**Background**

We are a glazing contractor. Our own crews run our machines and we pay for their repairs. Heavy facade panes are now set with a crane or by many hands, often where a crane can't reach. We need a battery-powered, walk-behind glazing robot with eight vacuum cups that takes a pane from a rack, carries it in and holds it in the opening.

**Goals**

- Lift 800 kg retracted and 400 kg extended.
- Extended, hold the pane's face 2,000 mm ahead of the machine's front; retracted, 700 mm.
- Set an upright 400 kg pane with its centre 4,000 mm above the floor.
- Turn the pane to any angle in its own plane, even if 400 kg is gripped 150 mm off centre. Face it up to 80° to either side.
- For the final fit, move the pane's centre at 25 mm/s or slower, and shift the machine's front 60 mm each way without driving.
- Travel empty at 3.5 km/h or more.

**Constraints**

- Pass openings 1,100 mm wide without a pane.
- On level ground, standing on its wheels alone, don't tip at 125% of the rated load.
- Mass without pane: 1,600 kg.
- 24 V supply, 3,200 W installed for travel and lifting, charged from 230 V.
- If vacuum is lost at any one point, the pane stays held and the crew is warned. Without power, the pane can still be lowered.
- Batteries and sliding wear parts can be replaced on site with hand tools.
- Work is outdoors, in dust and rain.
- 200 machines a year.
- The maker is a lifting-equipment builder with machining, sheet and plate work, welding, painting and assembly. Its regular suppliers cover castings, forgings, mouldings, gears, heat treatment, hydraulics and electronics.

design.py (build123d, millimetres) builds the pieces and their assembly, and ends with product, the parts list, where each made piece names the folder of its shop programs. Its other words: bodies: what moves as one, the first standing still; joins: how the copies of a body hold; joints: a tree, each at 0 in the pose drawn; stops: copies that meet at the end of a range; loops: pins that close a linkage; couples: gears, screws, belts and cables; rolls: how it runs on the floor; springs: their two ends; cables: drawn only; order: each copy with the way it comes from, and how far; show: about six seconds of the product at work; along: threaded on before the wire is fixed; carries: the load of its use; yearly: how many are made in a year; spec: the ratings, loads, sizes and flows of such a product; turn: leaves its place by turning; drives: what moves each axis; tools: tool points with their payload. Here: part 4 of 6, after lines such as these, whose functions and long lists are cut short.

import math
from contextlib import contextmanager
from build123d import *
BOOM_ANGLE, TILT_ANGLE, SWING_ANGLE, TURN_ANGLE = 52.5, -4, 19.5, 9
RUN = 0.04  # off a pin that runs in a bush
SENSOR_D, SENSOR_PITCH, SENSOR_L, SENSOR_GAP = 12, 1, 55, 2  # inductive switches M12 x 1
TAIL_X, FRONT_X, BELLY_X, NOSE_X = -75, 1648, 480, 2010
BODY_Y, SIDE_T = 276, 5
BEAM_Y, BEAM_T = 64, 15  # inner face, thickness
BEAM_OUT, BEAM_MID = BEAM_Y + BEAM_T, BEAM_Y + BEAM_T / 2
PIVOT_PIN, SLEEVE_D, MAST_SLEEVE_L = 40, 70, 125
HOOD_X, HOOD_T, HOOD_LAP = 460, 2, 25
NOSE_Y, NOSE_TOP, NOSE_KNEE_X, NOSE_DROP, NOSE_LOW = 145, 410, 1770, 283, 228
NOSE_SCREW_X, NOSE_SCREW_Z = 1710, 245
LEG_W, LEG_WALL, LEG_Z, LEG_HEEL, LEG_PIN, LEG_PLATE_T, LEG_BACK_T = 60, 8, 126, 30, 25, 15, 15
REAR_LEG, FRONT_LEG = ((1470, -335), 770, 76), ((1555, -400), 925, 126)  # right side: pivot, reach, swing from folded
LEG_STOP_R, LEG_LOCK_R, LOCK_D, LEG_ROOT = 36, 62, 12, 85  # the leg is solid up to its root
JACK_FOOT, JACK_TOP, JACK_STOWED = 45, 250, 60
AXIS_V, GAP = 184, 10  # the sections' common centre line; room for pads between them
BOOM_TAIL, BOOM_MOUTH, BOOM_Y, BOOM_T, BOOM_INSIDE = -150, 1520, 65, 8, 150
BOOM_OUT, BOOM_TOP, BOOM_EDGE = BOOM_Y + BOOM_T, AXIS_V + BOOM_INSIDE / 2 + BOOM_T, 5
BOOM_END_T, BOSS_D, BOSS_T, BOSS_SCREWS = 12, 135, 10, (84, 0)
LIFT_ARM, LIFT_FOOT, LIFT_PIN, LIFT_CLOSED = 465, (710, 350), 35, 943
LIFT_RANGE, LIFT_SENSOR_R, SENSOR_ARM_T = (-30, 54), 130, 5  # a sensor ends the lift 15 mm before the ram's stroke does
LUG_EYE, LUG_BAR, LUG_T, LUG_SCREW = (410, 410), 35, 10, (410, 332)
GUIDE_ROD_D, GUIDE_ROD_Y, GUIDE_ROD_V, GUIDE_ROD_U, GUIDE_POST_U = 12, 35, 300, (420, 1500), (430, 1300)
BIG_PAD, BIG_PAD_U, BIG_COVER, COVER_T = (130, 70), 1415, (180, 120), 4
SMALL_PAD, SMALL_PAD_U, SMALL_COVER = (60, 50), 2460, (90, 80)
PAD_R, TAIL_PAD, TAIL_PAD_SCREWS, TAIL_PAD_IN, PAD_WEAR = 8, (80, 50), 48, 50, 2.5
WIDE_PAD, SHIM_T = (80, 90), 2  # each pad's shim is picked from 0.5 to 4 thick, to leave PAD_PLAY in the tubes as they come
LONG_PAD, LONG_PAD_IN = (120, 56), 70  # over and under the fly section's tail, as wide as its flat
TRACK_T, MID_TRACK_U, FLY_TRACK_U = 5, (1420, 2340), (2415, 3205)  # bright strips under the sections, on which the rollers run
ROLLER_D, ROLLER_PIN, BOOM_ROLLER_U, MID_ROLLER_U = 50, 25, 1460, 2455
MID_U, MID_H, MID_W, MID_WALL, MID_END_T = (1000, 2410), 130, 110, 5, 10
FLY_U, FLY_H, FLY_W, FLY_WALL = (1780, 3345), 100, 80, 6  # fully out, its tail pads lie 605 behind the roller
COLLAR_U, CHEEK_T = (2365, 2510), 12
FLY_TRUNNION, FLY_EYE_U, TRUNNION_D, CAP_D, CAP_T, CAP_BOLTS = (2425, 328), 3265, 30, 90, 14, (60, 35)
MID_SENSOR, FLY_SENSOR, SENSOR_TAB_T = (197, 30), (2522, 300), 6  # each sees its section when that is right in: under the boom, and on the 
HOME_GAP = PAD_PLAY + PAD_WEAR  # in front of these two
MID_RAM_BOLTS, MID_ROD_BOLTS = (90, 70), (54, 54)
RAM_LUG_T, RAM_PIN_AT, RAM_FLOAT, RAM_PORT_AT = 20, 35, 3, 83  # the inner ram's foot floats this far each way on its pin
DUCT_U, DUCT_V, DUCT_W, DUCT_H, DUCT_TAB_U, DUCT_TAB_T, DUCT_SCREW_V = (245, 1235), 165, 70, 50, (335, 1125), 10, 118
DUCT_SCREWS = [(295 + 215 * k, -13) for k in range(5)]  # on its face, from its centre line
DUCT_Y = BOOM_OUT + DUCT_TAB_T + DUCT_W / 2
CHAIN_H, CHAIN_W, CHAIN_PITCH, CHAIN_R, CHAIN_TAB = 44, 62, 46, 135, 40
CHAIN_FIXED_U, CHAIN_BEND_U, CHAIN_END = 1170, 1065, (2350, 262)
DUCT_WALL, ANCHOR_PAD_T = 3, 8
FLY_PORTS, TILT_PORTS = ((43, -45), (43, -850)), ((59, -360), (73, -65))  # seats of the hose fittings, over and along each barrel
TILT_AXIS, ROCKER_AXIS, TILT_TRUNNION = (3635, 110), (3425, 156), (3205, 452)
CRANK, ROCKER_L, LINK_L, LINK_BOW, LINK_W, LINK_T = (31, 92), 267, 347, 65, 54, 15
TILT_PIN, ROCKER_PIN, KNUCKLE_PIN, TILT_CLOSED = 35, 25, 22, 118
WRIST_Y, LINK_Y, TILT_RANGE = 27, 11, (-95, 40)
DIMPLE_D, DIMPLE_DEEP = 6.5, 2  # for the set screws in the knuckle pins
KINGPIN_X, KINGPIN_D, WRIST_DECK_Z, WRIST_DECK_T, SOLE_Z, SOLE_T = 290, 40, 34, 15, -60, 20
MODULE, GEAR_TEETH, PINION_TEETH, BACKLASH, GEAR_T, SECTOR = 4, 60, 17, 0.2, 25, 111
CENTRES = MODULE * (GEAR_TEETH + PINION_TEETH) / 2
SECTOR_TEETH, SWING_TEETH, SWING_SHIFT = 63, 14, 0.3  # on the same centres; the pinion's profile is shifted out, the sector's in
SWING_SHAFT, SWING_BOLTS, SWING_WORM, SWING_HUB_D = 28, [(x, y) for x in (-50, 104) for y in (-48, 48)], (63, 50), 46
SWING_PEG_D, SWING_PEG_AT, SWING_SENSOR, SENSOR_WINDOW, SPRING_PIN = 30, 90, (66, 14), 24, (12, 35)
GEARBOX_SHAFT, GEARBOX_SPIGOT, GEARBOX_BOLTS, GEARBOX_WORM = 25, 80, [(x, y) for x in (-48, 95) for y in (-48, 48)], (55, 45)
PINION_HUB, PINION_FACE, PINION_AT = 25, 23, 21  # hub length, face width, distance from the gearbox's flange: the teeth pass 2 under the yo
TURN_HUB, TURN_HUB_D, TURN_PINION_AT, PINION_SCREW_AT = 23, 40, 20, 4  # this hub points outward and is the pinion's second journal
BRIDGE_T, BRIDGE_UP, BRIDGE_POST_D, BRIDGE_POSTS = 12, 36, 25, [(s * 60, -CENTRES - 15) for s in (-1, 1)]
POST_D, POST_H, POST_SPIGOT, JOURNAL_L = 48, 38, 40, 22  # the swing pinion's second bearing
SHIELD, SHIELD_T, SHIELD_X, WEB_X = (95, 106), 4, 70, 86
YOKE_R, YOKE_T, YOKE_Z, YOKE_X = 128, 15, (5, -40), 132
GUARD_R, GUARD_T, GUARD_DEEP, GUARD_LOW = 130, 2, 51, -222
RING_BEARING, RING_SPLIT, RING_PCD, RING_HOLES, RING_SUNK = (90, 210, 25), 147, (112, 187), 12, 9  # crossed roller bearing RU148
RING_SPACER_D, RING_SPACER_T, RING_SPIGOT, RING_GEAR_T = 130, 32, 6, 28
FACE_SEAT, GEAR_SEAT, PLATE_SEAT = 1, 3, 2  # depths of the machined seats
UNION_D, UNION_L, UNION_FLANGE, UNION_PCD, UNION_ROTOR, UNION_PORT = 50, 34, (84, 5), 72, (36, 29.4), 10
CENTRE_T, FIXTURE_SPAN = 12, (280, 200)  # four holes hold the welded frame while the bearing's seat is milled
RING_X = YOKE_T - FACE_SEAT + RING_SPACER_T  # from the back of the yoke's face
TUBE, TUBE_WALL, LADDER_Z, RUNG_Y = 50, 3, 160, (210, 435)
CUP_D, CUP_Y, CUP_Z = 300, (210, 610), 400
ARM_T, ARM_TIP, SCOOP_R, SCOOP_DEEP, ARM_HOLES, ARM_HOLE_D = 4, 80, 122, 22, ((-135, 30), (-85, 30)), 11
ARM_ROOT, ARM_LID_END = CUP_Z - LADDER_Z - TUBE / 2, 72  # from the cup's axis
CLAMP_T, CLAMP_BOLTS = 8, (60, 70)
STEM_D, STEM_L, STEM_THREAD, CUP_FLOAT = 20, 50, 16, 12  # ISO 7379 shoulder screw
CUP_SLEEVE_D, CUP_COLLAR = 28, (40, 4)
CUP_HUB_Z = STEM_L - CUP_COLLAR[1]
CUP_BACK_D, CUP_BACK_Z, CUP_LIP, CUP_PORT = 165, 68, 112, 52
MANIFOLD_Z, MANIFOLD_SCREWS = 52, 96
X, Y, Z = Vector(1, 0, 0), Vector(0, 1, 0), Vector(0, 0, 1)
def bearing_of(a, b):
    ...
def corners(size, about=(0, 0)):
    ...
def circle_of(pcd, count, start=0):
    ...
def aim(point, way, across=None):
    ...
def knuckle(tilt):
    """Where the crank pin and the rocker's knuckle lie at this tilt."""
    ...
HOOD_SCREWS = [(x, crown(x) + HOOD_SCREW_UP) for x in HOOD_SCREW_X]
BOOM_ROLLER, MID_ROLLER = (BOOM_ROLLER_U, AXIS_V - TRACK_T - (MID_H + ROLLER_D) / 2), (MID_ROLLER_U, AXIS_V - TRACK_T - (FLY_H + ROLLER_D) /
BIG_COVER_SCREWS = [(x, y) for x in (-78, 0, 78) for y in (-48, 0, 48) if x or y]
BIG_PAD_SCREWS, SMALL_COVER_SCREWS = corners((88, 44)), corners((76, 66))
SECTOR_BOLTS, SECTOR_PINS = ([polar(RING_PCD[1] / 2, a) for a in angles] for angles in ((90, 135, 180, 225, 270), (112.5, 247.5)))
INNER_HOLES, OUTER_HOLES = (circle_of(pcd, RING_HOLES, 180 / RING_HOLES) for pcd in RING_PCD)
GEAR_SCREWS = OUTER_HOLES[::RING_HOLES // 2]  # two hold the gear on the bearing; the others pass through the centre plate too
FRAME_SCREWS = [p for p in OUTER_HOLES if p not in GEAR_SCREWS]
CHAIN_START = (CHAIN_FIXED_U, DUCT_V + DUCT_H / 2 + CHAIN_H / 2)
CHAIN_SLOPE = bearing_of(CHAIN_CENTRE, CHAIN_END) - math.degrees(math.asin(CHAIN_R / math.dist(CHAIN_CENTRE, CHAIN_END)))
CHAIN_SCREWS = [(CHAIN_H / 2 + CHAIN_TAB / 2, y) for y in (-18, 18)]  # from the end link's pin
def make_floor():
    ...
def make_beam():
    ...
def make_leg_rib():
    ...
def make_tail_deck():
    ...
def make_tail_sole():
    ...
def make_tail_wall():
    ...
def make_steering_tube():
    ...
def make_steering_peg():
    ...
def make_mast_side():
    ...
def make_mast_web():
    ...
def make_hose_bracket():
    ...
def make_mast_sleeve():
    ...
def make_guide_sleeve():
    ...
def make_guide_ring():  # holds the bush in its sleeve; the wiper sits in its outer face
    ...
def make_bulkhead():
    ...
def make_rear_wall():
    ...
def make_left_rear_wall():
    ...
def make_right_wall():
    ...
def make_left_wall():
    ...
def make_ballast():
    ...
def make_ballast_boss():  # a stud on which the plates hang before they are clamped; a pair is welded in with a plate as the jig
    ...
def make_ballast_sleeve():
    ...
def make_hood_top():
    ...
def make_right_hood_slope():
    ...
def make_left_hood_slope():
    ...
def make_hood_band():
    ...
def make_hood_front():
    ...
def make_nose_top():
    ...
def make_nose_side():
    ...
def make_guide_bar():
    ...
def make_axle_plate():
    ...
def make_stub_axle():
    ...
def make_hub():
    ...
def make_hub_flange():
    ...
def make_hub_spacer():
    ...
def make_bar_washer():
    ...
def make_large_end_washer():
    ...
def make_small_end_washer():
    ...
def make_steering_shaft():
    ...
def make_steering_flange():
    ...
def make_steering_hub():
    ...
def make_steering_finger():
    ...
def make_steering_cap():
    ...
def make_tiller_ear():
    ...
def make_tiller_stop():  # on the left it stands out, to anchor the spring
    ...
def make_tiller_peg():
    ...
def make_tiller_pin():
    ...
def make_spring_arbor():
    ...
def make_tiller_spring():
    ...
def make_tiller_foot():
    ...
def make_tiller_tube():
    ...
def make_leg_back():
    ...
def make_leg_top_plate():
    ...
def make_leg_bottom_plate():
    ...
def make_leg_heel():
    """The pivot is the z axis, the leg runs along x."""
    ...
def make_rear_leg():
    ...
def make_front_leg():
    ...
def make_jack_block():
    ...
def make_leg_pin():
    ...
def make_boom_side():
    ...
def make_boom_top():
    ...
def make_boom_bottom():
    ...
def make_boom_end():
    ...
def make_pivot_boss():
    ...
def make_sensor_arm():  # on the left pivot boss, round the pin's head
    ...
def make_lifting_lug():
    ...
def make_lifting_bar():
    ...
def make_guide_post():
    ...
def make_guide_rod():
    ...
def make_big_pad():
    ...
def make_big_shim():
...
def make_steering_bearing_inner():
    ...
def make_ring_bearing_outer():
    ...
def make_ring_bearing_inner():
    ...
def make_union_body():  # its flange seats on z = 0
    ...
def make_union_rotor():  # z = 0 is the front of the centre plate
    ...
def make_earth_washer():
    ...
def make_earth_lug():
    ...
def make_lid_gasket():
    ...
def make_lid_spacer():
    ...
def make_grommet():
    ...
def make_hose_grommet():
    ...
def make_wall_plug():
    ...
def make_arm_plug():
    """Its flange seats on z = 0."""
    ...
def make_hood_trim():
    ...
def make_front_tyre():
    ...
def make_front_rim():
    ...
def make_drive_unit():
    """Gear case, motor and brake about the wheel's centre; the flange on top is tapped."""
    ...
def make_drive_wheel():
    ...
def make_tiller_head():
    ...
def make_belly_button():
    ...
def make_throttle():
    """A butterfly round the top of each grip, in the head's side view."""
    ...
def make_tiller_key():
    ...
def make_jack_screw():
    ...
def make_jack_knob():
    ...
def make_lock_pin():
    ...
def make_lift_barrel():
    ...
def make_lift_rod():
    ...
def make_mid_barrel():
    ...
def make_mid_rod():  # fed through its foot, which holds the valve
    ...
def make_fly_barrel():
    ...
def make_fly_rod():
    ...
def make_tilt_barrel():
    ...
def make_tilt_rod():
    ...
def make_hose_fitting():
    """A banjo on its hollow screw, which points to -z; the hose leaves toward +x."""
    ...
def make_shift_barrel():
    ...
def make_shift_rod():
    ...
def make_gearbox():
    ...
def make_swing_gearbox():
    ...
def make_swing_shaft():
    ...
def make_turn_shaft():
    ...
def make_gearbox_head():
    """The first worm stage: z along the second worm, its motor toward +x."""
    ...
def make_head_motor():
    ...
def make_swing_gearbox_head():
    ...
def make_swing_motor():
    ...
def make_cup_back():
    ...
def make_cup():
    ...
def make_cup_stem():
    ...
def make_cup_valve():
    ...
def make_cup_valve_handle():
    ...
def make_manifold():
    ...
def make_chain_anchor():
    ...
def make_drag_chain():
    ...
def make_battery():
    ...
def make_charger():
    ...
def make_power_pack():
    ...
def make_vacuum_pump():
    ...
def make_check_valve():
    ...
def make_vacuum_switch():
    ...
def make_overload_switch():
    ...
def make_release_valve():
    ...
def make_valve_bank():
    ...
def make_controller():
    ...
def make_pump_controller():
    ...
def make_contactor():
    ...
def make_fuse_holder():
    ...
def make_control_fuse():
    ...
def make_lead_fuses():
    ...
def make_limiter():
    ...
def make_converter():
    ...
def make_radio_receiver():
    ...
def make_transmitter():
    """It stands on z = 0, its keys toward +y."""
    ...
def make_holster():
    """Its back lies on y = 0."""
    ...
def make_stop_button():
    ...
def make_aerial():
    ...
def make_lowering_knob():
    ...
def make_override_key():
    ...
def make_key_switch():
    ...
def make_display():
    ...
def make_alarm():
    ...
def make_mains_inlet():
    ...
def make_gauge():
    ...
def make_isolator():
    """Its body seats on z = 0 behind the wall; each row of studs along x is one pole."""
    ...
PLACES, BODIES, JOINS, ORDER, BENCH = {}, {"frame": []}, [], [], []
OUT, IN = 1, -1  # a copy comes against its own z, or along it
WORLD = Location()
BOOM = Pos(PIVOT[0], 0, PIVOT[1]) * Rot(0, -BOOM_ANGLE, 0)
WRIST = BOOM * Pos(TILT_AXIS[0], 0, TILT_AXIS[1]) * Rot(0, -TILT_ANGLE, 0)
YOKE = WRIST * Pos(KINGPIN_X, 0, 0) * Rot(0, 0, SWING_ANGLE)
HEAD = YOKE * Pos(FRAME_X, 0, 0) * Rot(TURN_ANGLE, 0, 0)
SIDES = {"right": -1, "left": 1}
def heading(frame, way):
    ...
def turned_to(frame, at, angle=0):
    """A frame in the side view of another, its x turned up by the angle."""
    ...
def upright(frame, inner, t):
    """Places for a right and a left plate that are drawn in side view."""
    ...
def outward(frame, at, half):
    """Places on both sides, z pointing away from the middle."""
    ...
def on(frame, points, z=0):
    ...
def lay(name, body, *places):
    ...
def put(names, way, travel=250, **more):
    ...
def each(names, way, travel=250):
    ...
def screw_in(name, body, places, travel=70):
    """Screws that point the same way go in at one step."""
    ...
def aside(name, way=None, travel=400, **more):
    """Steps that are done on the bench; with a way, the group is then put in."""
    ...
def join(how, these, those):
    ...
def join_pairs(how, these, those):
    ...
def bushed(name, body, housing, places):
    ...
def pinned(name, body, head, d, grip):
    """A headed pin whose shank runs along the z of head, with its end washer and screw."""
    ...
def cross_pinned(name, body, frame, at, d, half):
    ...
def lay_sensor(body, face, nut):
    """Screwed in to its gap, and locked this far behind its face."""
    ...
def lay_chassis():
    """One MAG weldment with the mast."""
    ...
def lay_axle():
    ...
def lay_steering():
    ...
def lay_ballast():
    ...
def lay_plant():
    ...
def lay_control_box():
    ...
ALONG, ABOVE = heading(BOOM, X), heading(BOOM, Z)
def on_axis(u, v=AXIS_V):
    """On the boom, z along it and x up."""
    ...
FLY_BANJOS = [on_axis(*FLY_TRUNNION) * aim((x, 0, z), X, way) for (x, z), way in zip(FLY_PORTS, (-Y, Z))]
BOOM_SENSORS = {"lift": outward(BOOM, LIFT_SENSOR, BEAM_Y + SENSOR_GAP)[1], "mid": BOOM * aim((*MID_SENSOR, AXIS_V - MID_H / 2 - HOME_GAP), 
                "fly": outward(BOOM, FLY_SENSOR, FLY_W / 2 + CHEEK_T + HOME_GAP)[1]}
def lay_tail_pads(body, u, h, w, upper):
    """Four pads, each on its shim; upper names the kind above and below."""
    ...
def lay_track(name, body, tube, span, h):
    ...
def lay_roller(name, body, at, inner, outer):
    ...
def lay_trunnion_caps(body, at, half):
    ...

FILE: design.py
def lay_boom():
    with aside("fly section"):
        tube = put(lay("Fly tube", "fly", BOOM * Pos(0, 0, AXIS_V)), Z)
        join("weld", tube, put(lay("Fly cheek", "fly", *upright(BOOM, FLY_W / 2, CHEEK_T)), ALONG, 400))
        lay_track("Fly track", "fly", tube, FLY_TRACK_U, FLY_H)
        lay_tail_pads("fly", FLY_U[0] + LONG_PAD_IN, FLY_H, FLY_W, "Long")
    with aside("mid section"):
        tube = put(lay("Mid tube", "mid", BOOM * Pos(0, 0, AXIS_V)), Z)
        end = put(lay("Mid end", "mid", on_axis(MID_U[0] - MID_END_T)), IN)
        cheeks = put(lay("Collar cheek", "mid", *upright(BOOM, MID_W / 2, CHEEK_T)), ALONG)
        join("weld", tube, end + cheeks)
        join("weld", cheeks, put(lay("Collar bridge", "mid", BOOM * Pos(0, 0, AXIS_V + MID_H / 2)), ALONG))
        for s, cheek in zip(SIDES.values(), cheeks):
            under = chain_end(s, 1) * (Pos(0, 0, -6) if s > 0 else Rot(180, 0, 0))
            join("weld", [cheek], put(lay("Chain bracket", "mid", under), s * Y))
        join("weld", cheeks[1:], put(lay("Sensor tab", "mid", upright(BOOM, MID_W / 2 + CHEEK_T, SENSOR_TAB_T)[1]), Y))
        lay_track("Mid track", "mid", tube, MID_TRACK_U, MID_H)
        lay_tail_pads("mid", MID_U[0] + TAIL_PAD_IN, MID_H, MID_W, "Wide")
        put(["@fly section"], ALONG, 850)
        lay_roller("Mid roller", "mid", MID_ROLLER, MID_W / 2, MID_W / 2 + CHEEK_T)
        faces = outward(BOOM, (SMALL_PAD_U, AXIS_V), MID_W / 2 + CHEEK_T) + [BOOM * Pos(SMALL_PAD_U, 0, AXIS_V + MID_H / 2 + CHEEK_T)]
        for name in ("Small pad", "Small shim"):
            each(lay(name, "mid", *[face * Pos(0, 0, -SHIM_T) for face in faces]), OUT)
        each(lay("Small pad cover", "mid", *faces), OUT)
        screw_in("Small cover screw", "mid", [p for face in faces for p in on(face, SMALL_COVER_SCREWS, 4)])
        seat = on_axis(MID_U[0] - MID_END_T)
        put(lay("Mid barrel", "mid", seat) + lay("Mid rod", "mid rod", on_axis(BOOM_TAIL + BOOM_END_T)), IN, 1000)
        screw_in("Mid ram screw", "mid", on(seat * Rot(180, 0, 0), corners(MID_RAM_BOLTS), 15))
        clevis, half = turned_to(BOOM, (BOOM_TAIL + BOOM_END_T, AXIS_V)), (MID_ROD_BOLTS[1] + RAM_LUG_T) / 2
        for s, lug in zip(SIDES.values(), lay("Ram lug", "boom", *upright(clevis, half - RAM_LUG_T, RAM_LUG_T))):
            put([lug], s * Y)
        cross_pinned("Mid ram pin", "boom", clevis, (RAM_PIN_AT, 0), ROLLER_PIN, half)
    with aside("boom", ABOVE, 500):
        right, left = lay("Boom side", "boom", *upright(BOOM, BOOM_Y, BOOM_T))
        put([right], -Y)
        top = put(lay("Boom top", "boom", BOOM * Pos(0, 0, BOOM_TOP - BOOM_T)), Y)
        bottom = put(lay("Boom bottom", "boom", BOOM * Pos(0, 0, 2 * AXIS_V - BOOM_TOP)), Y)
        end = put(lay("Boom end", "boom", BOOM * aim((BOOM_TAIL, 0, AXIS_V), X, Y)), Y)
        put([left], Y)
        join("weld", [right, left], top + bottom + end)
        join_pairs("weld", [right, left], each(lay("Pivot boss", "boom", *outward(BOOM, (0, 0), BOOM_OUT)), OUT))
        posts = put(lay("Guide post", "boom", *[BOOM * aim((u, 0, (BOOM_TOP + GUIDE_ROD_V - GUIDE_ROD_D / 2) / 2), X, Y) for u in GUIDE_POST_U]), ABOVE)
        rods = put(lay("Guide rod", "boom", *[BOOM * aim((GUIDE_ROD_U[0], s * GUIDE_ROD_Y, GUIDE_ROD_V), X) for s in (-1, 1)]), ABOVE)
        join("weld", posts, top + rods)
        lugs = put(lay("Lifting lug", "boom", *upright(BOOM, BOOM_OUT, LUG_T)), ABOVE)
        join_pairs("weld", [right, left], lugs)
        join("weld", lugs, put(lay("Lifting bar", "boom", BOOM * aim((LUG_EYE[0], -BOOM_OUT - LUG_T, LUG_EYE[1]), Y)), Y))
        screw_in("Face screw", "boom", outward(BOOM, LUG_SCREW, BOOM_OUT + LUG_T))
        screw_in("Wall screw", "boom", [outward(BOOM, at, BOOM_OUT + BOSS_T)[0] for at in corners(BOSS_SCREWS)])
        put(["@mid section"], ALONG, 1800)
        screw_in("Mid rod screw", "boom", on(on_axis(BOOM_TAIL) * Rot(180, 0, 0), corners(MID_ROD_BOLTS)))
        lay_roller("Boom roller", "boom", BOOM_ROLLER, BOOM_Y, BOOM_OUT)
        faces = outward(BOOM, (BIG_PAD_U, AXIS_V), BOOM_OUT) + [BOOM * Pos(BIG_PAD_U, 0, BOOM_TOP)]
        for name, sunk in (("Big pad", SHIM_T), ("Big shim", SHIM_T), ("Big pad cover", 0)):
            *beside, above = lay(name, "boom", *[face * Pos(0, 0, -sunk) for face in faces])
            each(beside, OUT)
            put([above], OUT, path=[list(ABOVE * 20), list(ALONG * 250)])
        screw_in("Big pad screw", "boom", [p for face in faces for p in on(face, BIG_PAD_SCREWS, COVER_T)])
        screw_in("Big cover screw", "boom", [p for face in faces for p in on(face, BIG_COVER_SCREWS, COVER_T)])
        put(lay("Fly barrel", "fly barrel", on_axis(*FLY_TRUNNION)) + lay("Fly rod", "fly rod", on_axis(FLY_EYE_U, FLY_TRUNNION[1])), ABOVE, 400)
        lay_trunnion_caps("mid", FLY_TRUNNION, MID_W / 2 + CHEEK_T)
        cross_pinned("Cheek pin", "fly", BOOM, (FLY_EYE_U, FLY_TRUNNION[1]), ROCKER_PIN, FLY_W / 2 + CHEEK_T)
        each(lay("Hose fitting", "fly barrel", *FLY_BANJOS), OUT, 40)
        lay_sensor("boom", BOOM_SENSORS["mid"], GAP + BOOM_T - HOME_GAP)
        lay_sensor("mid", BOOM_SENSORS["fly"], (MID_W - FLY_W) / 2 + SENSOR_TAB_T - HOME_GAP)
    cross_pinned("Pivot pin", "boom", BOOM, (0, 0), PIVOT_PIN, BOOM_OUT + BOSS_T)
    cross_pinned("Lift head pin", "boom", BOOM, (LIFT_ARM, 0), LIFT_PIN, BOOM_OUT)
    face = BOOM_OUT + BOSS_T + SENSOR_ARM_T
    put(lay("Sensor arm", "boom", upright(BOOM, face - SENSOR_ARM_T, SENSOR_ARM_T)[1]), Y)
    screw_in("Sensor arm screw", "boom", [outward(BOOM, at, face)[1] for at in corners(BOSS_SCREWS)])
    lay_sensor("boom", BOOM_SENSORS["lift"], face - BEAM_Y - SENSOR_GAP)


def chain_end(s, end):
    """The underside of a drag chain's fixed (0) or moving (1) end."""
    return Pos(0, s * DUCT_Y, 0) * turned_to(BOOM, (CHAIN_START, CHAIN_END)[end], CHAIN_SLOPE * end) * Pos(0, 0, -CHAIN_H / 2)


def lay_chains():
    for k, (side, s) in enumerate(SIDES.items()):
        with aside(f"{side} duct", s * Y):
            duct = put(lay("Duct", "boom", BOOM * Pos(0, s * DUCT_Y, DUCT_V)), Z)
            join("weld", duct, put(lay("Duct tab", "boom", *[upright(turned_to(BOOM, (u, DUCT_SCREW_V)), BOOM_OUT, DUCT_TAB_T)[k] for u in DUCT_TAB_U]), -s * Y))
            join("weld", duct, put(lay("Anchor pad", "boom", chain_end(s, 0) * Pos(CHAIN_SCREWS[0][0], 0, -DUCT_WALL - ANCHOR_PAD_T)), ALONG, 80))
        screw_in("Face screw", "boom", [outward(BOOM, (u, DUCT_V + v), DUCT_Y + DUCT_W / 2)[k] for u, v in DUCT_SCREWS])
        screw_in("Duct screw", "boom", [outward(BOOM, (u, DUCT_SCREW_V), BOOM_OUT + DUCT_TAB_T)[k] for u in DUCT_TAB_U], 120)
        side_view = BOOM * Pos(0, s * DUCT_Y, 0) * Rot(90, 0, 0)
        put(lay("Chain anchor", "boom", side_view) + lay("Drag chain", "mid", side_view), s * Y)
        for end, (name, body) in enumerate((("Anchor screw", "boom"), ("Chain screw", "mid"))):
            screw_in(name, body, on(chain_end(s, end), CHAIN_SCREWS, 4), 60)


CRANK_PIN, KNUCKLE = knuckle(TILT_ANGLE)
ROCKER = turned_to(BOOM, ROCKER_AXIS, bearing_of(ROCKER_AXIS, KNUCKLE))
LINK = turned_to(BOOM, KNUCKLE, bearing_of(KNUCKLE, CRANK_PIN))
TILT_BARREL = turned_to(BOOM, TILT_TRUNNION, bearing_of(TILT_TRUNNION, KNUCKLE)) * aim((0, 0, 0), X, Z)
TILT_OUT = math.dist(TILT_TRUNNION, KNUCKLE) - TILT_CLOSED
TILT_BANJOS = [TILT_BARREL * aim((x, 0, z), X, Z) for x, z in TILT_PORTS]
SWING_BOX = WRIST * Pos(KINGPIN_X - CENTRES, 0, WRIST_DECK_Z + WRIST_DECK_T)
TURN_BOX = YOKE * aim((YOKE_X, 0, -CENTRES), -X, Z)
SWING_MOTOR = SWING_BOX * aim((SWING_WORM[0], -60, SWING_WORM[1]), -Y, Z)
TURN_MOTOR = TURN_BOX * aim((GEARBOX_WORM[0], 60, GEARBOX_WORM[1]), Y, -X)
SWING_RATIO, TURN_RATIO = SECTOR_TEETH / SWING_TEETH, GEAR_TEETH / PINION_TEETH


def lay_gear_motor(axis, body, seat, motor, spin, away):
    shaft = seat * Rot(0, 0, 180 + spin)
    if axis == "swing":
        case, head, drive, gear = "Swing gearbox", "Swing gearbox head", "Swing motor", "Swing pinion"
        pinion, hub, d, bolts = shaft * aim((0, 0, -PINION_AT), -Z, X), PINION_HUB, SWING_SHAFT, SWING_BOLTS
    else:
        case, head, drive, gear = "Gearbox", "Gearbox head", "Head motor", "Pinion"
        pinion, hub, d, bolts = shaft * Pos(0, 0, -TURN_PINION_AT - PINION_FACE - TURN_HUB), TURN_HUB, GEARBOX_SHAFT, GEARBOX_BOLTS
    with aside(f"{axis} gear motor", heading(seat, Z), path=[list(heading(seat, Z * 72)), list(heading(seat, away * 250))]):
        put(lay(case, body, seat) + lay(head, body, motor) + lay(drive, body, motor) + lay(f"{axis.capitalize()} shaft", f"{axis} pinion", shaft), Z)
        put(lay(gear, f"{axis} pinion", pinion), -heading(seat, Z))
        screw_in("Pinion screw", f"{axis} pinion", [pinion * aim((-d / 2 - 8, 0, hub - PINION_SCREW_AT), -X)])
    screw_in("Gearbox screw", body, on(seat, bolts, 10), 150)


def lay_wrist():
    half, ahead = FLY_W / 2 + CHEEK_T, heading(WRIST, X)
    with aside("rocker", ABOVE):
        hub = put(lay("Rocker sleeve", "rocker", ROCKER * aim((0, 2 - FLY_W / 2, 0), Y)), Z)
        plates = lay("Rocker plate", "rocker", *upright(ROCKER, WRIST_Y, CHEEK_T))
        put(plates[:1], -Y), put(plates[1:], Y)
        join("weld", hub, plates)
        bushed("Small bush", "rocker", hub, outward(ROCKER, (0, 0), FLY_W / 2 - 2))
    cross_pinned("Cheek pin", "fly", BOOM, ROCKER_AXIS, ROCKER_PIN, half)
    with aside("wrist", ahead):
        hub = put(lay("Wrist sleeve", "wrist", WRIST * aim((0, 2.5 - FLY_W / 2, 0), Y)), Z)
        cheeks = lay("Wrist cheek", "wrist", *upright(WRIST, WRIST_Y, CHEEK_T))
        put(cheeks[:1], -Y), put(cheeks[1:], Y)
        sole = put(lay("Wrist sole", "wrist", WRIST * Pos(0, 0, SOLE_Z - SOLE_T)), IN)
        web = put(lay("Wrist web", "wrist", WRIST * aim((WEB_X, 0, (SOLE_Z + WRIST_DECK_Z) / 2), X, Y)), heading(WRIST, Z))
        foot = WRIST * Pos(KINGPIN_X - CENTRES, 0, SOLE_Z)
        post = put(lay("Pinion post", "wrist", foot), OUT)
        deck = put(lay("Wrist deck", "wrist", WRIST * Pos(0, 0, WRIST_DECK_Z)), ahead)
        join("weld", cheeks, hub + sole + web + deck)
        join("weld", sole, post)
        shields = upright(turned_to(WRIST, (SHIELD_X + SHIELD[0] / 2, WRIST_DECK_Z - SHIELD[1] / 2)), WRIST_Y + CHEEK_T, SHIELD_T)
        for s, cheek, shield in zip(SIDES.values(), cheeks, lay("Pinion shield", "wrist", *shields)):
            join("weld", put([shield], s * Y), [cheek] + deck)
        bushed("Small bush", "wrist", post, [foot * Pos(0, 0, POST_H)])
        bushed("Tilt bush", "wrist", hub, outward(WRIST, (0, 0), FLY_W / 2 - 2.5))
        lay_gear_motor("swing", "wrist", SWING_BOX, SWING_MOTOR, -SWING_ANGLE * SWING_RATIO, Z)
    cross_pinned("Tilt pin", "fly", BOOM, TILT_AXIS, TILT_PIN, half)
    put(lay("Tilt barrel", "tilt barrel", TILT_BARREL) + lay("Tilt rod", "tilt rod", TILT_BARREL * Pos(0, 0, TILT_CLOSED + TILT_OUT)), ABOVE)
    lay_trunnion_caps("fly", TILT_TRUNNION, half)
    each(lay("Hose fitting", "tilt barrel", *TILT_BANJOS), OUT, 40)
    with aside("link", ABOVE):
        spacer = put(lay("Link spacer", "link", LINK * aim((LINK_L / 2, -LINK_Y, LINK_BOW), Y)), Z)
        for s, plate in zip(SIDES.values(), lay("Link plate", "link", *upright(LINK, LINK_Y, LINK_T))):
            join("weld", spacer, put([plate], s * Y))
            bushed("Link bush", "link", [plate], [LINK * aim((x, s * (LINK_Y + LINK_T), 0), s * Y) for x in (0, LINK_L)])
    for body, frame, at, way in (("rocker", ROCKER, (ROCKER_L, 0), X), ("wrist", WRIST, CRANK, Z)):
        centre = turned_to(frame, at)
        put(lay("Knuckle pin", body, centre * aim((0, -WRIST_Y - CHEEK_T, 0), Y, way)), Y, 120)
        screw_in("Set screw", body, [centre * aim(way * ((KNUCKLE_PIN - RUN) / 2 - DIMPLE_DEEP + 11.5) + Y * s * (WRIST_Y + CHEEK_T / 2), way) for s in (-1, 1)], 40)
    face = lambda x: YOKE * aim((YOKE_X + x, 0, 0), X, Y)
    with aside("yoke", heading(YOKE, X)):
        hub = put(lay("Kingpin sleeve", "yoke", YOKE * Pos(0, 0, SOLE_Z + 2)), Z)
        upper, lower = lay("Yoke plate", "yoke", *[YOKE * Pos(0, 0, z) for z in YOKE_Z])
        put([upper], OUT), put([lower], IN)
        plate = put(lay("Yoke face", "yoke", face(0)), OUT)
        join("weld", [upper, lower], hub + plate)
        join("weld", [upper, lower], put(lay("Swing peg", "yoke", *on(YOKE, SWING_PEGS, SOLE_Z + 2)), OUT))
        posts = put(lay("Bridge post", "yoke", *on(face(YOKE_T), BRIDGE_POSTS)), OUT)
        bridge = put(lay("Pinion bridge", "yoke", face(YOKE_T + BRIDGE_UP)), OUT)
        join("weld", posts, plate + bridge)
        guard = put(lay("Gear guard", "yoke", face(YOKE_T)), OUT)
        join("weld", plate, guard + put(lay("Guard floor", "yoke", YOKE * aim((YOKE_X + YOKE_T + GUARD_DEEP / 2, 0, GUARD_LOW), Z, Y)), IN))
        join("weld", guard, put(lay("Guard front", "yoke", face(YOKE_T + GUARD_DEEP - GUARD_T)), OUT))
        bushed("Pivot bush", "yoke", hub, [YOKE * aim((0, 0, SOLE_Z + 2), -Z), YOKE * Pos(0, 0, SOLE_Z + 2 + KING_SLEEVE_L)])
        bushed("Bridge bush", "yoke", bridge, [face(YOKE_T + BRIDGE_UP + BRIDGE_T) * Pos(0, -CENTRES, 0)])
        sector = put(lay("Swing sector", "yoke", YOKE * Pos(0, 0, YOKE_Z[0] - GEAR_T)), -heading(YOKE, X))
        join("press", put(lay("Spring pin", "yoke", *on(YOKE, SECTOR_PINS, YOKE_Z[0] + YOKE_T - SPRING_PIN[1])), OUT, 60), [upper] + sector)
        screw_in("Sector screw", "yoke", on(YOKE, SECTOR_BOLTS, YOKE_Z[0] + YOKE_T))
        lay_gear_motor("turn", "yoke", TURN_BOX, TURN_MOTOR, TURN_ANGLE * TURN_RATIO, -X)
    pinned("Kingpin", "wrist", WRIST * aim((KINGPIN_X, 0, WRIST_DECK_Z + WRIST_DECK_T), -Z), KINGPIN_D, WRIST_DECK_Z + WRIST_DECK_T - SOLE_Z + SOLE_T)
    gap = YOKE_Z[1] - SENSOR_GAP
    for at in SWING_SENSORS:
        lay_sensor("wrist", WRIST * aim((*at, gap), -Z), gap - SOLE_Z + SOLE_T)
    put(lay("Ring spacer", "yoke", face(RING_X - RING_SPACER_T)), OUT)
    put(lay("Union body", "yoke", face(RING_X + RING_SPIGOT)) + lay("Union rotor", "cup frame", head_face(0)), OUT)
    screw_in("Union screw", "yoke", on(face(RING_X + RING_SPIGOT), circle_of(UNION_PCD, 3), UNION_FLANGE[1]))
    ring = head_face(PLATE_SEAT - CENTRE_T - RING_BEARING[2])
    with aside("ring bearing", heading(YOKE, X)):
        put(lay("Ring gear", "cup frame", ring * Pos(0, 0, GEAR_SEAT - RING_GEAR_T)), OUT)
        put(lay("Ring bearing inner ring", "yoke", face(RING_X)) + lay("Ring bearing outer ring", "cup frame", ring), OUT)
        screw_in("Gear screw", "cup frame", on(ring, GEAR_SCREWS, RING_BEARING[2] - RING_SUNK))
    screw_in("Inner ring screw", "yoke", on(face(RING_X), INNER_HOLES, RING_BEARING[2] - RING_SUNK), 120)


def head_face(x):
    return HEAD * aim((x, 0, 0), X, Y)


CUPS = [(s * y, k * CUP_Z) for s, y in ((-1, CUP_Y[1]), (-1, CUP_Y[0]), (1, CUP_Y[0]), (1, CUP_Y[1])) for k in (1, -1)]
CUP_SEATS = [HEAD * aim((0, y, z), X, Y if y < 0 else -Y) for y, z in CUPS]  # each port faces the middle
CUP_VALVES = [seat * aim((CUP_PORT, 0, CUP_BACK_Z), -Z, X) for seat in CUP_SEATS]
MANIFOLDS = [head_face(0) * Pos(0, s * MANIFOLD_Z, 0) * Rot(0, 0, 90 - 90 * s) for s in (1, -1)]


def lay_arms(cups, carriers):
    for (y, z), carrier in zip(cups, carriers):
        seat = HEAD * aim((0, y, z), X, Z if z > 0 else -Z)
        arm = put(lay("Cup arm", "cup frame", seat), heading(seat, X))
        lid = put(lay("Arm lid", "cup frame", seat * Pos(-(ARM_ROOT + ARM_LID_END) / 2, 0, TUBE - 2 * TUBE_WALL)), OUT)
        join("weld", arm, [carrier] + lid + put(lay("Cup sleeve", "cup frame", seat), IN))
        join("weld", lid, [carrier])


def lay_cup_frame():
    front, across, mid = heading(HEAD, X), heading(HEAD, Y), TUBE / 2
    with aside("ladder", front):
        sides = put(lay("Ladder side", "cup frame", *[HEAD * aim((mid, -LADDER_HALF, s * LADDER_Z), Y) for s in (1, -1)]), front)
        rungs = put(lay("Ladder rung", "cup frame", *[HEAD * Pos(mid, s * y, mid - LADDER_Z) for y in RUNG_Y for s in (-1, 1)]), front)
        join("weld", sides, rungs)
        join("weld", sides + rungs[:2], put(lay("Centre plate", "cup frame", head_face(-CENTRE_T)), IN))
        for s in (-1, 1):
            join_pairs("weld", sides, put(lay("Ladder flange", "cup frame", *[HEAD * aim((mid, s * LADDER_HALF, k * LADDER_Z), s * Y, X) for k in (1, -1)]), OUT))
        lay_arms(CUPS[2:6], sides * 2)
    screw_in("Outer ring screw", "cup frame", on(head_face(0), FRAME_SCREWS), 120)
    put(lay("Manifold", "cup frame", *MANIFOLDS), OUT)
    screw_in("Manifold screw", "cup frame", [p for m in MANIFOLDS for p in on(m, corners((MANIFOLD_SCREWS, 0)), 22)], 120)
    for (side, s), cups in zip(SIDES.items(), (CUPS[:2], CUPS[6:])):
        with aside(f"{side} rail", across * s):
            lay_arms(cups, put(lay("Outer rail", "cup frame", HEAD * Pos(mid, s * CUP_Y[1], -mid - LADDER_Z)), front) * 2)
        clamps = [HEAD * aim((mid, s * (CUP_Y[1] + mid), k * LADDER_Z), s * Y, X) for k in (1, -1)]
        put(lay("Rail clamp", "cup frame", *clamps), OUT)
        screw_in("Rail screw", "cup frame", [p for clamp in clamps for p in on(clamp, corners(CLAMP_BOLTS), CLAMP_T)], 100)
    for number, seat in enumerate(PLACES["Cup sleeve"], 1):
        join("press", put(lay("Arm plug", "cup frame", seat * aim((ARM_TIP, 0, TUBE / 2), X, Y)), OUT, 40), [f"Cup arm-{number}"])
        bushed("Cup bush", "cup frame", [f"Cup sleeve-{number}"], [seat * aim((0, 0, -CUP_COLLAR[1]), -Z), seat * Pos(0, 0, CUP_HUB_Z - CUP_FLOAT)])
    put(lay("Cup spring", "cup frame", *[seat * Pos(0, 0, ARM_T) for seat in CUP_SEATS]), OUT)
    for k, (seat, valve) in enumerate(zip(CUP_SEATS, CUP_VALVES), 1):
        with aside(f"cup {k}", front):
            put(lay("Cup back", f"cup {k}", seat) + lay("Cup", f"cup {k}", seat), OUT)
            put(lay("Cup valve", f"cup {k}", valve) + lay("Cup valve handle", f"cup {k}", valve), OUT)
        put(lay("Cup stem", f"cup {k}", seat * Pos(0, 0, -CUP_COLLAR[1])), IN, 100)


def lay_covers():
    with aside("hood", Z, path=[[0, 0, 80], [900, 0, 0], [0, 0, 400]]):
        top = put(lay("Hood top", "frame", WORLD), Z)
        slopes = put(lay("Right hood slope", "frame", WORLD), -Y) + put(lay("Left hood slope", "frame", WORLD), Y)
        bands = put(lay("Hood band", "frame", *upright(WORLD, BODY_Y, HOOD_T)), -Z)
        join("weld", top, slopes)
        join_pairs("weld", slopes, bands)
        join("weld", top + bands, put(lay("Hood front", "frame", aim((FRONT_X, 0, 0), X, Y)), X))
        join("clamp", top, put(lay("Hood trim", "frame", WORLD), -X, 350))
    screw_in("Hood screw", "frame", [p for at in HOOD_SCREWS for p in outward(WORLD, at, BODY_Y + HOOD_T)])
    with aside("nose cover", Z):
        top = put(lay("Nose top", "frame", WORLD), Z)
        for s, side in zip(SIDES.values(), lay("Nose side", "frame", *upright(WORLD, NOSE_Y - HOOD_T, HOOD_T))):
            join("weld", top, put([side], s * Y))
    screw_in("Cover screw", "frame", [p for y in (-BEAM_MID, BEAM_MID) for p in (Pos(NOSE_SCREW_X, y, NOSE_TOP), aim((NOSE_X + HOOD_T, y, NOSE_SCREW_Z), X))])


LEGS = {f"{side} {end} leg": (Pos(leg[0][0], -s * leg[0][1], LEG_Z) * Rot(0, 0, 180 + leg[2] * (s < 0)), leg[1], leg[2], JACK_STOWED * (s > 0))
        for side, s in SIDES.items() for end, leg in (("rear", REAR_LEG), ("front", FRONT_LEG))}


def lay_legs():
    for name, (place, reach, _, raised) in LEGS.items():
        jack, top = place * Pos(reach, 0, raised - LEG_Z), LEG_W + 1 + LEG_PLATE_T
        with aside(name, Y * (1 if "left" in name else -1)):
            heel = put(lay("Leg heel", name, place), Z)
            tube = put(lay("Rear leg" if "rear" in name else "Front leg", name, place * aim((LEG_ROOT, 0, LEG_W / 2), X)), OUT)
            join("weld", tube, heel + put(lay("Jack block", name, place * Pos(reach, 0, 0)), heading(place, X)))
            put(lay("Jack screw", f"{name} jack", jack), IN)
            put(lay("Jack knob", f"{name} jack", jack * Pos(0, 0, JACK_TOP)), OUT)
        pinned("Leg pin", "frame", place * aim((0, 0, top), -Z), LEG_PIN, LEG_W + 2 + 2 * LEG_PLATE_T)
        screw_in("Leg stop screw", name, [place * aim((LEG_STOP_R, 0, 0), -Z)], 40)
        put(lay("Lock pin", f"{name} lock", place * Pos(LEG_LOCK_R, 0, top)), Z, 120)


def lay_out():
    for stage in (lay_chassis, lay_axle, lay_steering, lay_ballast, lay_plant, lay_control_box, lay_boom, lay_chains, lay_wrist, lay_cup_frame, lay_covers, lay_legs):
        stage()


def copies(name, shape):
    return [place * shape for place in PLACES[name]]


SCREWS = {  # all go in with a medium thread locker
    "Large end screw": "ISO7380 M10x20", "Small end screw": "ISO7380 M8x16", "Shift ram screw": "ISO4762 M8x40", "Shift rod screw": "ISO4762 M12x40",
    "Bar screw": "ISO4762 M20x50", "Wheel bolt": "ISO4762 M12x20", "Drive screw": "ISO4762 M10x25", "Steering screw": "ISO4762 M12x60",
    "Tiller screw": "ISO7380 M8x12", "Ballast screw": "ISO4762 M16x40", "Tank screw": "ISO4017 M8x16", "Wall screw": "ISO7380 M6x6",
    "Battery rod": "ROD M8x250", "Charger screw": "ISO7380 M6x12", "Deck screw": "ISO4762 M6x16", "Unit screw": "ISO4762 M6x12",
    "Box screw": "ISO7380 M8x12", "Board screw": "ISO4762 M3x8", "Radio screw": "ISO7380 M4x10", "Lid screw": "ISO7380 M5x10",
    "Tail pad screw": "ISO10642 M5x12", "Small cover screw": "ISO7380 M6x16", "Mid ram screw": "ISO4762 M10x25", "Mid rod screw": "ISO4762 M10x30",
    "Big pad screw": "ISO7380 M8x16", "Big cover screw": "ISO7380 M8x12", "Cap screw": "ISO7380 M8x25", "Duct screw": "ISO7380 M8x20",
    "Chain screw": "ISO7380 M6x10", "Set screw": "ISO4026 M6x12", "Gearbox screw": "ISO4762 M8x25", "Sector screw": "ISO4762 M8x35",
    "Inner ring screw": "ISO4762 M8x60", "Outer ring screw": "ISO4762 M8x55", "Manifold screw": "ISO4762 M5x30", "Rail screw": "ISO4762 M8x70",
    "Cover screw": "ISO7380 M6x10", "Leg stop screw": "ISO4762 M8x12", "Hood screw": "ISO7380 M5x8", "Anchor screw": "ISO7380 M6x16", "Earth screw": "ISO4762 M6x12",
    "Face screw": "ISO7380 M5x6", "Pinion screw": "ISO4026 M6x8", "Gear screw": "ISO4762 M8x35", "Union screw": "ISO4762 M5x12",
    "Isolator screw": "ISO7380 M5x10", "Sensor arm screw": "ISO7380 M6x12", "Guide screw": "ISO7380 M5x20"}
BUSHES = {"Pivot bush": (40, 44, 26, 53), "Tilt bush": (35, 39, 26, 47), "Small bush": (25, 28, 21.5, 35),
          "Link bush": (22, 25, 15), "Trunnion bush": (30, 34, 25), "Bridge bush": (40, 44, 12),
          "Cup bush": (20, 23, 15)}  # bore, seat, length, flange; sold oversize, they are drawn as pressed in


def screws(name):
    return copies(name, make_screw(SCREWS[name]))


def bushes(name):
    return copies(name, bush(*BUSHES[name]))


lay_out()

if __name__ == "__main__":
    assembly = Compound(children=[
        *copies("Floor", make_floor()),  # Floor
        *copies("Leg rib", make_leg_rib()),  # Leg rib
        *copies("Beam", make_beam()),  # Beam
        *copies("Ballast boss", make_ballast_boss()),  # Ballast boss
        *copies("Battery tray", make_battery_tray()),  # Battery tray
        *copies("Tail sole", make_tail_sole()),  # Tail sole
        *copies("Tail wall", make_tail_wall()),  # Tail wall
        *copies("Tail deck", make_tail_deck()),  # Tail deck
        *copies("Steering tube", make_steering_tube()),  # Steering tube
        *copies("Steering peg", make_steering_peg()),  # Steering peg
        *copies("Guide sleeve", make_guide_sleeve()),  # Guide sleeve
        *copies("Mast side", make_mast_side()),  # Mast side
        *copies("Mast sleeve", make_mast_sleeve()),  # Mast sleeve
        *copies("Mast web", make_mast_web()),  # Mast web
        *copies("Hose bracket", make_hose_bracket()),  # Hose bracket
        *copies("Bulkhead", make_bulkhead()),  # Bulkhead
        *copies("Rear wall", make_rear_wall()),  # Rear wall
        *copies("Left rear wall", make_left_rear_wall()),  # Left rear wall
        *copies("Right wall", make_right_wall()),  # Right wall
        *copies("Left wall", make_left_wall()),  # Left wall
        *copies("Leg back", make_leg_back()),  # Leg back
        *copies("Leg bottom plate", make_leg_bottom_plate()),  # Leg bottom plate
        *copies("Leg top plate", make_leg_top_plate()),  # Leg top plate
        *bushes("Pivot bush"),  # Pivot bush
        *copies("Guide bush", make_guide_bush()),  # Guide bush
        *copies("Guide ring", make_guide_ring()),  # Guide ring
        *screws("Guide screw"),  # Guide screw
        *copies("Bar wiper", make_bar_wiper()),  # Bar wiper
        *screws("Wall screw"),  # Wall screw
        *copies("Shift barrel", make_shift_barrel()),  # Shift barrel
        *copies("Shift rod", make_shift_rod()),  # Shift rod
        *screws("Shift ram screw"),  # Shift ram screw
        *copies("Guide bar", make_guide_bar()),  # Guide bar
        *copies("Axle plate", make_axle_plate()),  # Axle plate
        *copies("Stub axle", make_stub_axle()),  # Stub axle
        *copies("Bar washer", make_bar_washer()),  # Bar washer
        *screws("Bar screw"),  # Bar screw
        *screws("Shift rod screw"),  # Shift rod screw
        *copies("Hub", make_hub()),  # Hub
        *copies("Hub flange", make_hub_flange()),  # Hub flange
        *copies("Hub bearing outer ring", make_hub_bearing_outer()),  # Hub bearing outer ring
        *copies("Hub bearing inner ring", make_hub_bearing_inner()),  # Hub bearing inner ring
        *copies("Hub spacer", make_hub_spacer()),  # Hub spacer
        *copies("Large end washer", make_large_end_washer()),  # Large end washer
        *screws("Large end screw"),  # Large end screw
        *copies("Front rim", make_front_rim()),  # Front rim
        *copies("Front tyre", make_front_tyre()),  # Front tyre
        *screws("Wheel bolt"),  # Wheel bolt
        *copies("Steering bearing outer ring", make_steering_bearing_outer()),  # Steering bearing outer ring
        *copies("Steering bearing inner ring", make_steering_bearing_inner()),  # Steering bearing inner ring
        *copies("Steering shaft", make_steering_shaft()),  # Steering shaft
        *copies("Steering flange", make_steering_flange()),  # Steering flange
        *copies("Drive unit", make_drive_unit()),  # Drive unit
        *copies("Drive wheel", make_drive_wheel()),  # Drive wheel
        *screws("Drive screw"),  # Drive screw
        *copies("Steering key", make_steering_key()),  # Steering key
        *copies("Steering hub", make_steering_hub()),  # Steering hub
        *copies("Steering finger", make_steering_finger()),  # Steering finger
        *copies("Steering cap", make_steering_cap()),  # Steering cap
        *copies("Tiller ear", make_tiller_ear()),  # Tiller ear
        *copies("Tiller stop", make_tiller_stop()),  # Tiller stop
        *screws("Steering screw"),  # Steering screw
        *copies("Tiller foot", make_tiller_foot()),  # Tiller foot
        *copies("Tiller tube", make_tiller_tube()),  # Tiller tube
        *copies("Tiller head", make_tiller_head()),  # Tiller head
        *copies("Belly button", make_belly_button()),  # Belly button
        *copies("Throttle", make_throttle()),  # Throttle
        *copies("Tiller key", make_tiller_key()),  # Tiller key
        *screws("Tiller screw"),  # Tiller screw
        *screws("Face screw"),  # Face screw
        *copies("Tiller peg", make_tiller_peg()),  # Tiller peg
        *copies("Sensor", make_sensor()),  # Sensor
        *copies("Sensor nut", make_sensor_nut()),  # Sensor nut
        *copies("Tiller pin", make_tiller_pin()),  # Tiller pin
        *copies("Tiller spring", make_tiller_spring()),  # Tiller spring
        *copies("Spring arbor", make_spring_arbor()),  # Spring arbor
        *copies("Ballast", make_ballast()),  # Ballast
        *copies("Ballast sleeve", make_ballast_sleeve()),  # Ballast sleeve
        *screws("Ballast screw"),  # Ballast screw
        *copies("Lift barrel", make_lift_barrel()),  # Lift barrel
        *copies("Lift rod", make_lift_rod()),  # Lift rod

        *copies("Lift foot pin", make_lift_foot_pin()),  # Lift foot pin
        *copies("Hose grommet", make_hose_grommet()),  # Hose grommet
        *copies("Wall plug", make_wall_plug()),  # Wall plug
        *copies("Overload switch", make_overload_switch()),  # Overload switch
        *copies("Lowering knob", make_lowering_knob()),  # Lowering knob
        *copies("Earth washer", make_earth_washer()),  # Earth washer
        *copies("Earth lug", make_earth_lug()),  # Earth lug
        *screws("Earth screw"),  # Earth screw
        *copies("Tank base", make_tank_base()),  # Tank base
        *copies("Tank tube", make_tank_tube()),  # Tank tube
        *copies("Tank cap", make_tank_cap()),  # Tank cap
        *copies("Check valve", make_check_valve()),  # Check valve
        *copies("Vacuum switch", make_vacuum_switch()),  # Vacuum switch
        *copies("Release valve", make_release_valve()),  # Release valve
        *screws("Tank screw"),  # Tank screw
        *copies("Power pack", make_power_pack()),  # Power pack
        *copies("Vacuum pump", make_vacuum_pump()),  # Vacuum pump
        *copies("Battery", make_battery()),  # Battery
        *screws("Battery rod"),  # Battery rod
        *copies("Battery strap", make_battery_strap()),  # Battery strap
        *copies("Battery nut", make_battery_nut()),  # Battery nut
        *copies("Charger", make_charger()),  # Charger
        *screws("Charger screw"),  # Charger screw
        *copies("Mains inlet", make_mains_inlet()),  # Mains inlet
        *copies("Panel nut", make_panel_nut()),  # Panel nut
        *copies("Equipment deck", make_equipment_deck()),  # Equipment deck
        *screws("Deck screw"),  # Deck screw
        *copies("Valve bank", make_valve_bank()),  # Valve bank
        *copies("Controller", make_controller()),  # Controller
        *copies("Contactor", make_contactor()),  # Contactor
        *copies("Pump controller", make_pump_controller()),  # Pump controller
        *copies("Fuse holder", make_fuse_holder()),  # Fuse holder
        *copies("Control fuse", make_control_fuse()),  # Control fuse
        *copies("Lead fuses", make_lead_fuses()),  # Lead fuses
        *copies("Converter", make_converter()),  # Converter
        *screws("Unit screw"),  # Unit screw
        *copies("Box shell", make_box_shell()),  # Box shell
        *copies("Box rear", make_box_rear()),  # Box rear
        *copies("Box front", make_box_front()),  # Box front
        *copies("Box rim", make_box_rim()),  # Box rim
        *copies("Standoff", make_standoff()),  # Standoff
        *copies("Grommet", make_grommet()),  # Grommet
        *copies("Stop button", make_stop_button()),  # Stop button
        *copies("Aerial", make_aerial()),  # Aerial
        *copies("Isolator", make_isolator()),  # Isolator
        *screws("Isolator screw"),  # Isolator screw
        *copies("Key switch", make_key_switch()),  # Key switch
        *copies("Override key", make_override_key()),  # Override key
        *copies("Display", make_display()),  # Display
        *copies("Alarm", make_alarm()),  # Alarm
        *copies("Gauge", make_gauge()),  # Gauge
        *screws("Box screw"),  # Box screw
        *copies("Vacuum board", make_vacuum_board()),  # Vacuum board
        *copies("Motor board", make_motor_board()),  # Motor board
        *copies("Valve board", make_valve_board()),  # Valve board
        *copies("Safety board", make_safety_board()),  # Safety board
        *copies("Limiter", make_limiter()),  # Limiter
        *screws("Board screw"),  # Board screw
        *copies("Radio receiver", make_radio_receiver()),  # Radio receiver
        *screws("Radio screw"),  # Radio screw
        *copies("Lid gasket", make_lid_gasket()),  # Lid gasket
        *copies("Lid spacer", make_lid_spacer()),  # Lid spacer
        *copies("Box lid", make_box_lid()),  # Box lid
        *screws("Lid screw"),  # Lid screw
        *copies("Holster", make_holster()),  # Holster
        *copies("Transmitter", make_transmitter()),  # Transmitter
        *copies("Fly tube", make_fly_tube()),  # Fly tube
        *copies("Fly cheek", make_fly_cheek()),  # Fly cheek
        *copies("Fly track", make_fly_track()),  # Fly track
        *copies("Tail shim", make_tail_shim()),  # Tail shim
        *copies("Tail pad", make_tail_pad()),  # Tail pad
        *copies("Long shim", make_long_shim()),  # Long shim
        *copies("Long pad", make_long_pad()),  # Long pad
        *screws("Tail pad screw"),  # Tail pad screw
        *copies("Mid tube", make_mid_tube()),  # Mid tube
        *copies("Mid end", make_mid_end()),  # Mid end
        *copies("Collar cheek", make_collar_cheek()),  # Collar cheek
        *copies("Collar bridge", make_collar_bridge()),  # Collar bridge
        *copies("Chain bracket", make_chain_bracket()),  # Chain bracket
        *copies("Sensor tab", make_sensor_tab()),  # Sensor tab
        *copies("Mid track", make_mid_track()),  # Mid track
        *copies("Wide shim", make_wide_shim()),  # Wide shim
        *copies("Wide pad", make_wide_pad()),  # Wide pad
        *copies("Mid roller", make_mid_roller()),  # Mid roller
        *bushes("Small bush"),  # Small bush
        *copies("Mid roller pin", make_mid_roller_pin()),  # Mid roller pin
        *copies("Small end washer", make_small_end_washer()),  # Small end washer
        *screws("Small end screw"),  # Small end screw
        *copies("Small pad", make_small_pad()),  # Small pad
        *copies("Small shim", make_small_shim()),  # Small shim
        *copies("Small pad cover", make_small_pad_cover()),  # Small pad cover
        *screws("Small cover screw"),  # Small cover screw
        *copies("Mid barrel", make_mid_barrel()),  # Mid barrel
        *copies("Mid rod", make_mid_rod()),  # Mid rod
        *screws("Mid ram screw"),  # Mid ram screw
        *copies("Ram lug", make_ram_lug()),  # Ram lug
        *copies("Mid ram pin", make_mid_ram_pin()),  # Mid ram pin
        *copies("Boom side", make_boom_side()),  # Boom side
        *copies("Boom top", make_boom_top()),  # Boom top
        *copies("Boom bottom", make_boom_bottom()),  # Boom bottom
        *copies("Boom end", make_boom_end()),  # Boom end
        *copies("Pivot boss", make_pivot_boss()),  # Pivot boss
        *copies("Guide post", make_guide_post()),  # Guide post
        *copies("Guide rod", make_guide_rod()),  # Guide rod
        *copies("Lifting lug", make_lifting_lug()),  # Lifting lug
        *copies("Lifting bar", make_lifting_bar()),  # Lifting bar
        *screws("Mid rod screw"),  # Mid rod screw
        *copies("Boom roller", make_boom_roller()),  # Boom roller
        *copies("Boom roller pin", make_boom_roller_pin()),  # Boom roller pin
        *copies("Big pad", make_big_pad()),  # Big pad
        *copies("Big shim", make_big_shim()),  # Big shim
        *copies("Big pad cover", make_big_pad_cover()),  # Big pad cover
        *screws("Big pad screw"),  # Big pad screw
        *screws("Big cover screw"),  # Big cover screw
        *copies("Fly barrel", make_fly_barrel()),  # Fly barrel
        *copies("Fly rod", make_fly_rod()),  # Fly rod
        *copies("Hose fitting", make_hose_fitting()),  # Hose fitting
        *copies("Trunnion cap", make_trunnion_cap()),  # Trunnion cap
        *bushes("Trunnion bush"),  # Trunnion bush
        *screws("Cap screw"),  # Cap screw
        *copies("Cheek pin", make_cheek_pin()),  # Cheek pin
        *copies("Pivot pin", make_pivot_pin()),  # Pivot pin
        *copies("Lift head pin", make_lift_head_pin()),  # Lift head pin
        *copies("Sensor arm", make_sensor_arm()),  # Sensor arm
        *screws("Sensor arm screw"),  # Sensor arm screw
        *copies("Duct", make_duct()),  # Duct
        *copies("Duct tab", make_duct_tab()),  # Duct tab
        *copies("Anchor pad", make_anchor_pad()),  # Anchor pad
        *screws("Duct screw"),  # Duct screw
        *copies("Chain anchor", make_chain_anchor()),  # Chain anchor
        *copies("Drag chain", make_drag_chain()),  # Drag chain
        *screws("Anchor screw"),  # Anchor screw
        *screws("Chain screw"),  # Chain screw
        *copies("Rocker sleeve", make_rocker_sleeve()),  # Rocker sleeve
        *copies("Rocker plate", make_rocker_plate()),  # Rocker plate
        *copies("Wrist sleeve", make_wrist_sleeve()),  # Wrist sleeve
        *copies("Wrist cheek", make_wrist_cheek()),  # Wrist cheek
        *copies("Wrist sole", make_wrist_sole()),  # Wrist sole
        *copies("Wrist web", make_wrist_web()),  # Wrist web
        *copies("Pinion post", make_pinion_post()),  # Pinion post
        *copies("Wrist deck", make_wrist_deck()),  # Wrist deck
        *copies("Pinion shield", make_pinion_shield()),  # Pinion shield
        *bushes("Tilt bush"),  # Tilt bush
        *copies("Swing gearbox", make_swing_gearbox()),  # Swing gearbox
        *copies("Swing gearbox head", make_swing_gearbox_head()),  # Swing gearbox head
        *copies("Swing motor", make_swing_motor()),  # Swing motor
        *copies("Swing pinion", make_swing_pinion()),  # Swing pinion
        *screws("Pinion screw"),  # Pinion screw
        *copies("Gearbox", make_gearbox()),  # Gearbox
        *copies("Gearbox head", make_gearbox_head()),  # Gearbox head
        *copies("Head motor", make_head_motor()),  # Head motor
        *copies("Swing shaft", make_swing_shaft()),  # Swing shaft
        *copies("Pinion", make_pinion()),  # Pinion
        *screws("Set screw"),  # Set screw
        *screws("Gearbox screw"),  # Gearbox screw
        *copies("Tilt pin", make_tilt_pin()),  # Tilt pin
        *copies("Tilt barrel", make_tilt_barrel()),  # Tilt barrel
        *copies("Tilt rod", make_tilt_rod()),  # Tilt rod
        *copies("Link spacer", make_link_spacer()),  # Link spacer
        *copies("Link plate", make_link_plate()),  # Link plate
        *bushes("Link bush"),  # Link bush
        *copies("Knuckle pin", make_knuckle_pin()),  # Knuckle pin
        *copies("Kingpin sleeve", make_kingpin_sleeve()),  # Kingpin sleeve
        *copies("Yoke plate", make_yoke_plate()),  # Yoke plate
        *copies("Yoke face", make_yoke_face()),  # Yoke face
        *copies("Swing peg", make_swing_peg()),  # Swing peg
        *copies("Bridge post", make_bridge_post()),  # Bridge post
        *copies("Pinion bridge", make_pinion_bridge()),  # Pinion bridge
        *bushes("Bridge bush"),  # Bridge bush
        *copies("Gear guard", make_gear_guard()),  # Gear guard
        *copies("Guard floor", make_guard_floor()),  # Guard floor
        *copies("Guard front", make_guard_front()),  # Guard front
        *copies("Swing sector", make_swing_sector()),  # Swing sector
        *copies("Spring pin", make_spring_pin()),  # Spring pin
        *screws("Sector screw"),  # Sector screw
        *copies("Turn shaft", make_turn_shaft()),  # Turn shaft
        *copies("Kingpin", make_kingpin()),  # Kingpin
        *copies("Ring spacer", make_ring_spacer()),  # Ring spacer
        *copies("Union body", make_union_body()),  # Union body
        *copies("Union rotor", make_union_rotor()),  # Union rotor
        *screws("Union screw"),  # Union screw
        *copies("Ring bearing inner ring", make_ring_bearing_inner()),  # Ring bearing inner ring
        *copies("Ring bearing outer ring", make_ring_bearing_outer()),  # Ring bearing outer ring
        *screws("Inner ring screw"),  # Inner ring screw
        *copies("Ring gear", make_ring_gear()),  # Ring gear
        *screws("Gear screw"),  # Gear screw
        *copies("Ladder side", make_ladder_side()),  # Ladder side
        *copies("Ladder rung", make_ladder_rung()),  # Ladder rung
        *copies("Centre plate", make_centre_plate()),  # Centre plate
        *copies("Ladder flange", make_ladder_flange()),  # Ladder flange
        *copies("Cup arm", make_cup_arm()),  # Cup arm
        *copies("Arm lid", make_arm_lid()),  # Arm lid
        *copies("Cup sleeve", make_cup_sleeve()),  # Cup sleeve
        *bushes("Cup bush"),  # Cup bush
        *copies("Arm plug", make_arm_plug()),  # Arm plug
        *screws("Outer ring screw"),  # Outer ring screw
        *copies("Manifold", make_manifold()),  # Manifold
        *screws("Manifold screw"),  # Manifold screw
        *copies("Outer rail", make_outer_rail()),  # Outer rail
        *copies("Rail clamp", make_rail_clamp()),  # Rail clamp
        *screws("Rail screw"),  # Rail screw
        *copies("Cup spring", make_cup_spring()),  # Cup spring
        *copies("Cup back", make_cup_back()),  # Cup back
        *copies("Cup", make_cup()),  # Cup
        *copies("Cup valve", make_cup_valve()),  # Cup valve
        *copies("Cup valve handle", make_cup_valve_handle()),  # Cup valve handle
        *copies("Cup stem", make_cup_stem()),  # Cup stem
        *copies("Hood top", make_hood_top()),  # Hood top
        *copies("Right hood slope", make_right_hood_slope()),  # Right hood slope
        *copies("Left hood slope", make_left_hood_slope()),  # Left hood slope
        *copies("Hood band", make_hood_band()),  # Hood band
        *copies("Hood front", make_hood_front()),  # Hood front
        *copies("Hood trim", make_hood_trim()),  # Hood trim
        *screws("Hood screw"),  # Hood screw
        *copies("Nose top", make_nose_top()),  # Nose top
        *copies("Nose side", make_nose_side()),  # Nose side
        *screws("Cover screw"),  # Cover screw
        *copies("Leg heel", make_leg_heel()),  # Leg heel
        *copies("Rear leg", make_rear_leg()),  # Rear leg
        *copies("Jack block", make_jack_block()),  # Jack block
        *copies("Jack screw", make_jack_screw()),  # Jack screw
        *copies("Jack knob", make_jack_knob()),  # Jack knob
        *copies("Leg pin", make_leg_pin()),  # Leg pin
        *screws("Leg stop screw"),  # Leg stop screw
        *copies("Lock pin", make_lock_pin()),  # Lock pin
        *copies("Front leg", make_front_leg()),  # Front leg
    ])

# ================================================================ the product
ORANGE, YELLOW, DARK, BLACK, ZINC = "#ee7f12 paint", "#f5a01e paint", "#2a2e35 paint", "#1b1c1f paint", "zinc steel"
S355, S235, DC01, PIN_STEEL = "structural steel S355", "mild steel S235", "steel DC01", "alloy steel 42CrMo4"  # the last is bought quenched and tempered
MADE = {
    (S355, ORANGE): ["Floor", "Beam", "Battery tray", "Tail deck", "Tail sole", "Tail wall", "Steering tube", "Steering peg", "Guide sleeve", "Mast side", "Mast web", "Mast sleeve", "Bulkhead",
                     "Rear wall", "Left rear wall", "Right wall", "Left wall", "Leg back", "Leg top plate", "Leg bottom plate", "Boom side", "Boom top", "Boom bottom", "Boom end", "Pivot boss",
                     "Lifting lug", "Lifting bar", "Guide post", "Guide rod", "Big pad cover", "Rocker plate", "Rocker sleeve", "Link spacer", "Wrist cheek",
                     "Wrist sleeve", "Wrist sole", "Wrist deck", "Kingpin sleeve", "Yoke plate", "Yoke face", "Centre plate", "Ladder side", "Ladder rung", "Outer rail",
                     "Ladder flange", "Rail clamp", "Cup sleeve", "Ballast boss", "Pinion post", "Pinion shield", "Wrist web", "Leg rib", "Hose bracket", "Cup arm", "Arm lid",
                     "Swing peg", "Bridge post", "Pinion bridge"],
    ("wear steel 450 HB", ORANGE): ["Link plate"],  # the bow bears 335 MPa at 800 kg
    ("wear steel 450 HB", "steel"): ["Mid track", "Fly track"],  # 750 to 860 MPa under the rollers at 400 kg
    (DC01, ORANGE): ["Gear guard", "Guard floor", "Guard front"],
    (S355, YELLOW): ["Leg heel", "Rear leg", "Front leg", "Jack block"],
    (S355, DARK): ["Mid tube", "Mid end", "Collar cheek", "Collar bridge", "Chain bracket", "Small pad cover", "Fly tube", "Fly cheek", "Trunnion cap", "Axle plate", "Stub axle",
                   "Hub", "Hub flange", "Sensor tab"],
    (S235, DARK): ["Ballast"],
    (DC01, DARK): ["Hood top", "Right hood slope", "Left hood slope", "Hood band", "Hood front", "Nose top", "Nose side"],
    (S355, BLACK): ["Steering shaft", "Steering flange", "Steering hub", "Steering finger", "Steering cap", "Tiller ear", "Tiller stop", "Tiller foot", "Tiller tube", "Tiller peg"],
    (DC01, BLACK): ["Box shell", "Box rear", "Box front", "Box lid"],
    (S235, BLACK): ["Box rim", "Tank base", "Tank tube", "Tank cap"],
    (S235, ZINC): ["Duct", "Duct tab", "Anchor pad", "Equipment deck", "Battery strap", "Large end washer", "Small end washer", "Ring spacer", "Ballast sleeve", "Hub spacer", "Guide ring",
                   "Spring arbor", "Tail shim", "Wide shim", "Long shim", "Big shim", "Small shim", "Sensor arm"],
    (S355, ZINC): ["Bar washer", "Ram lug"],
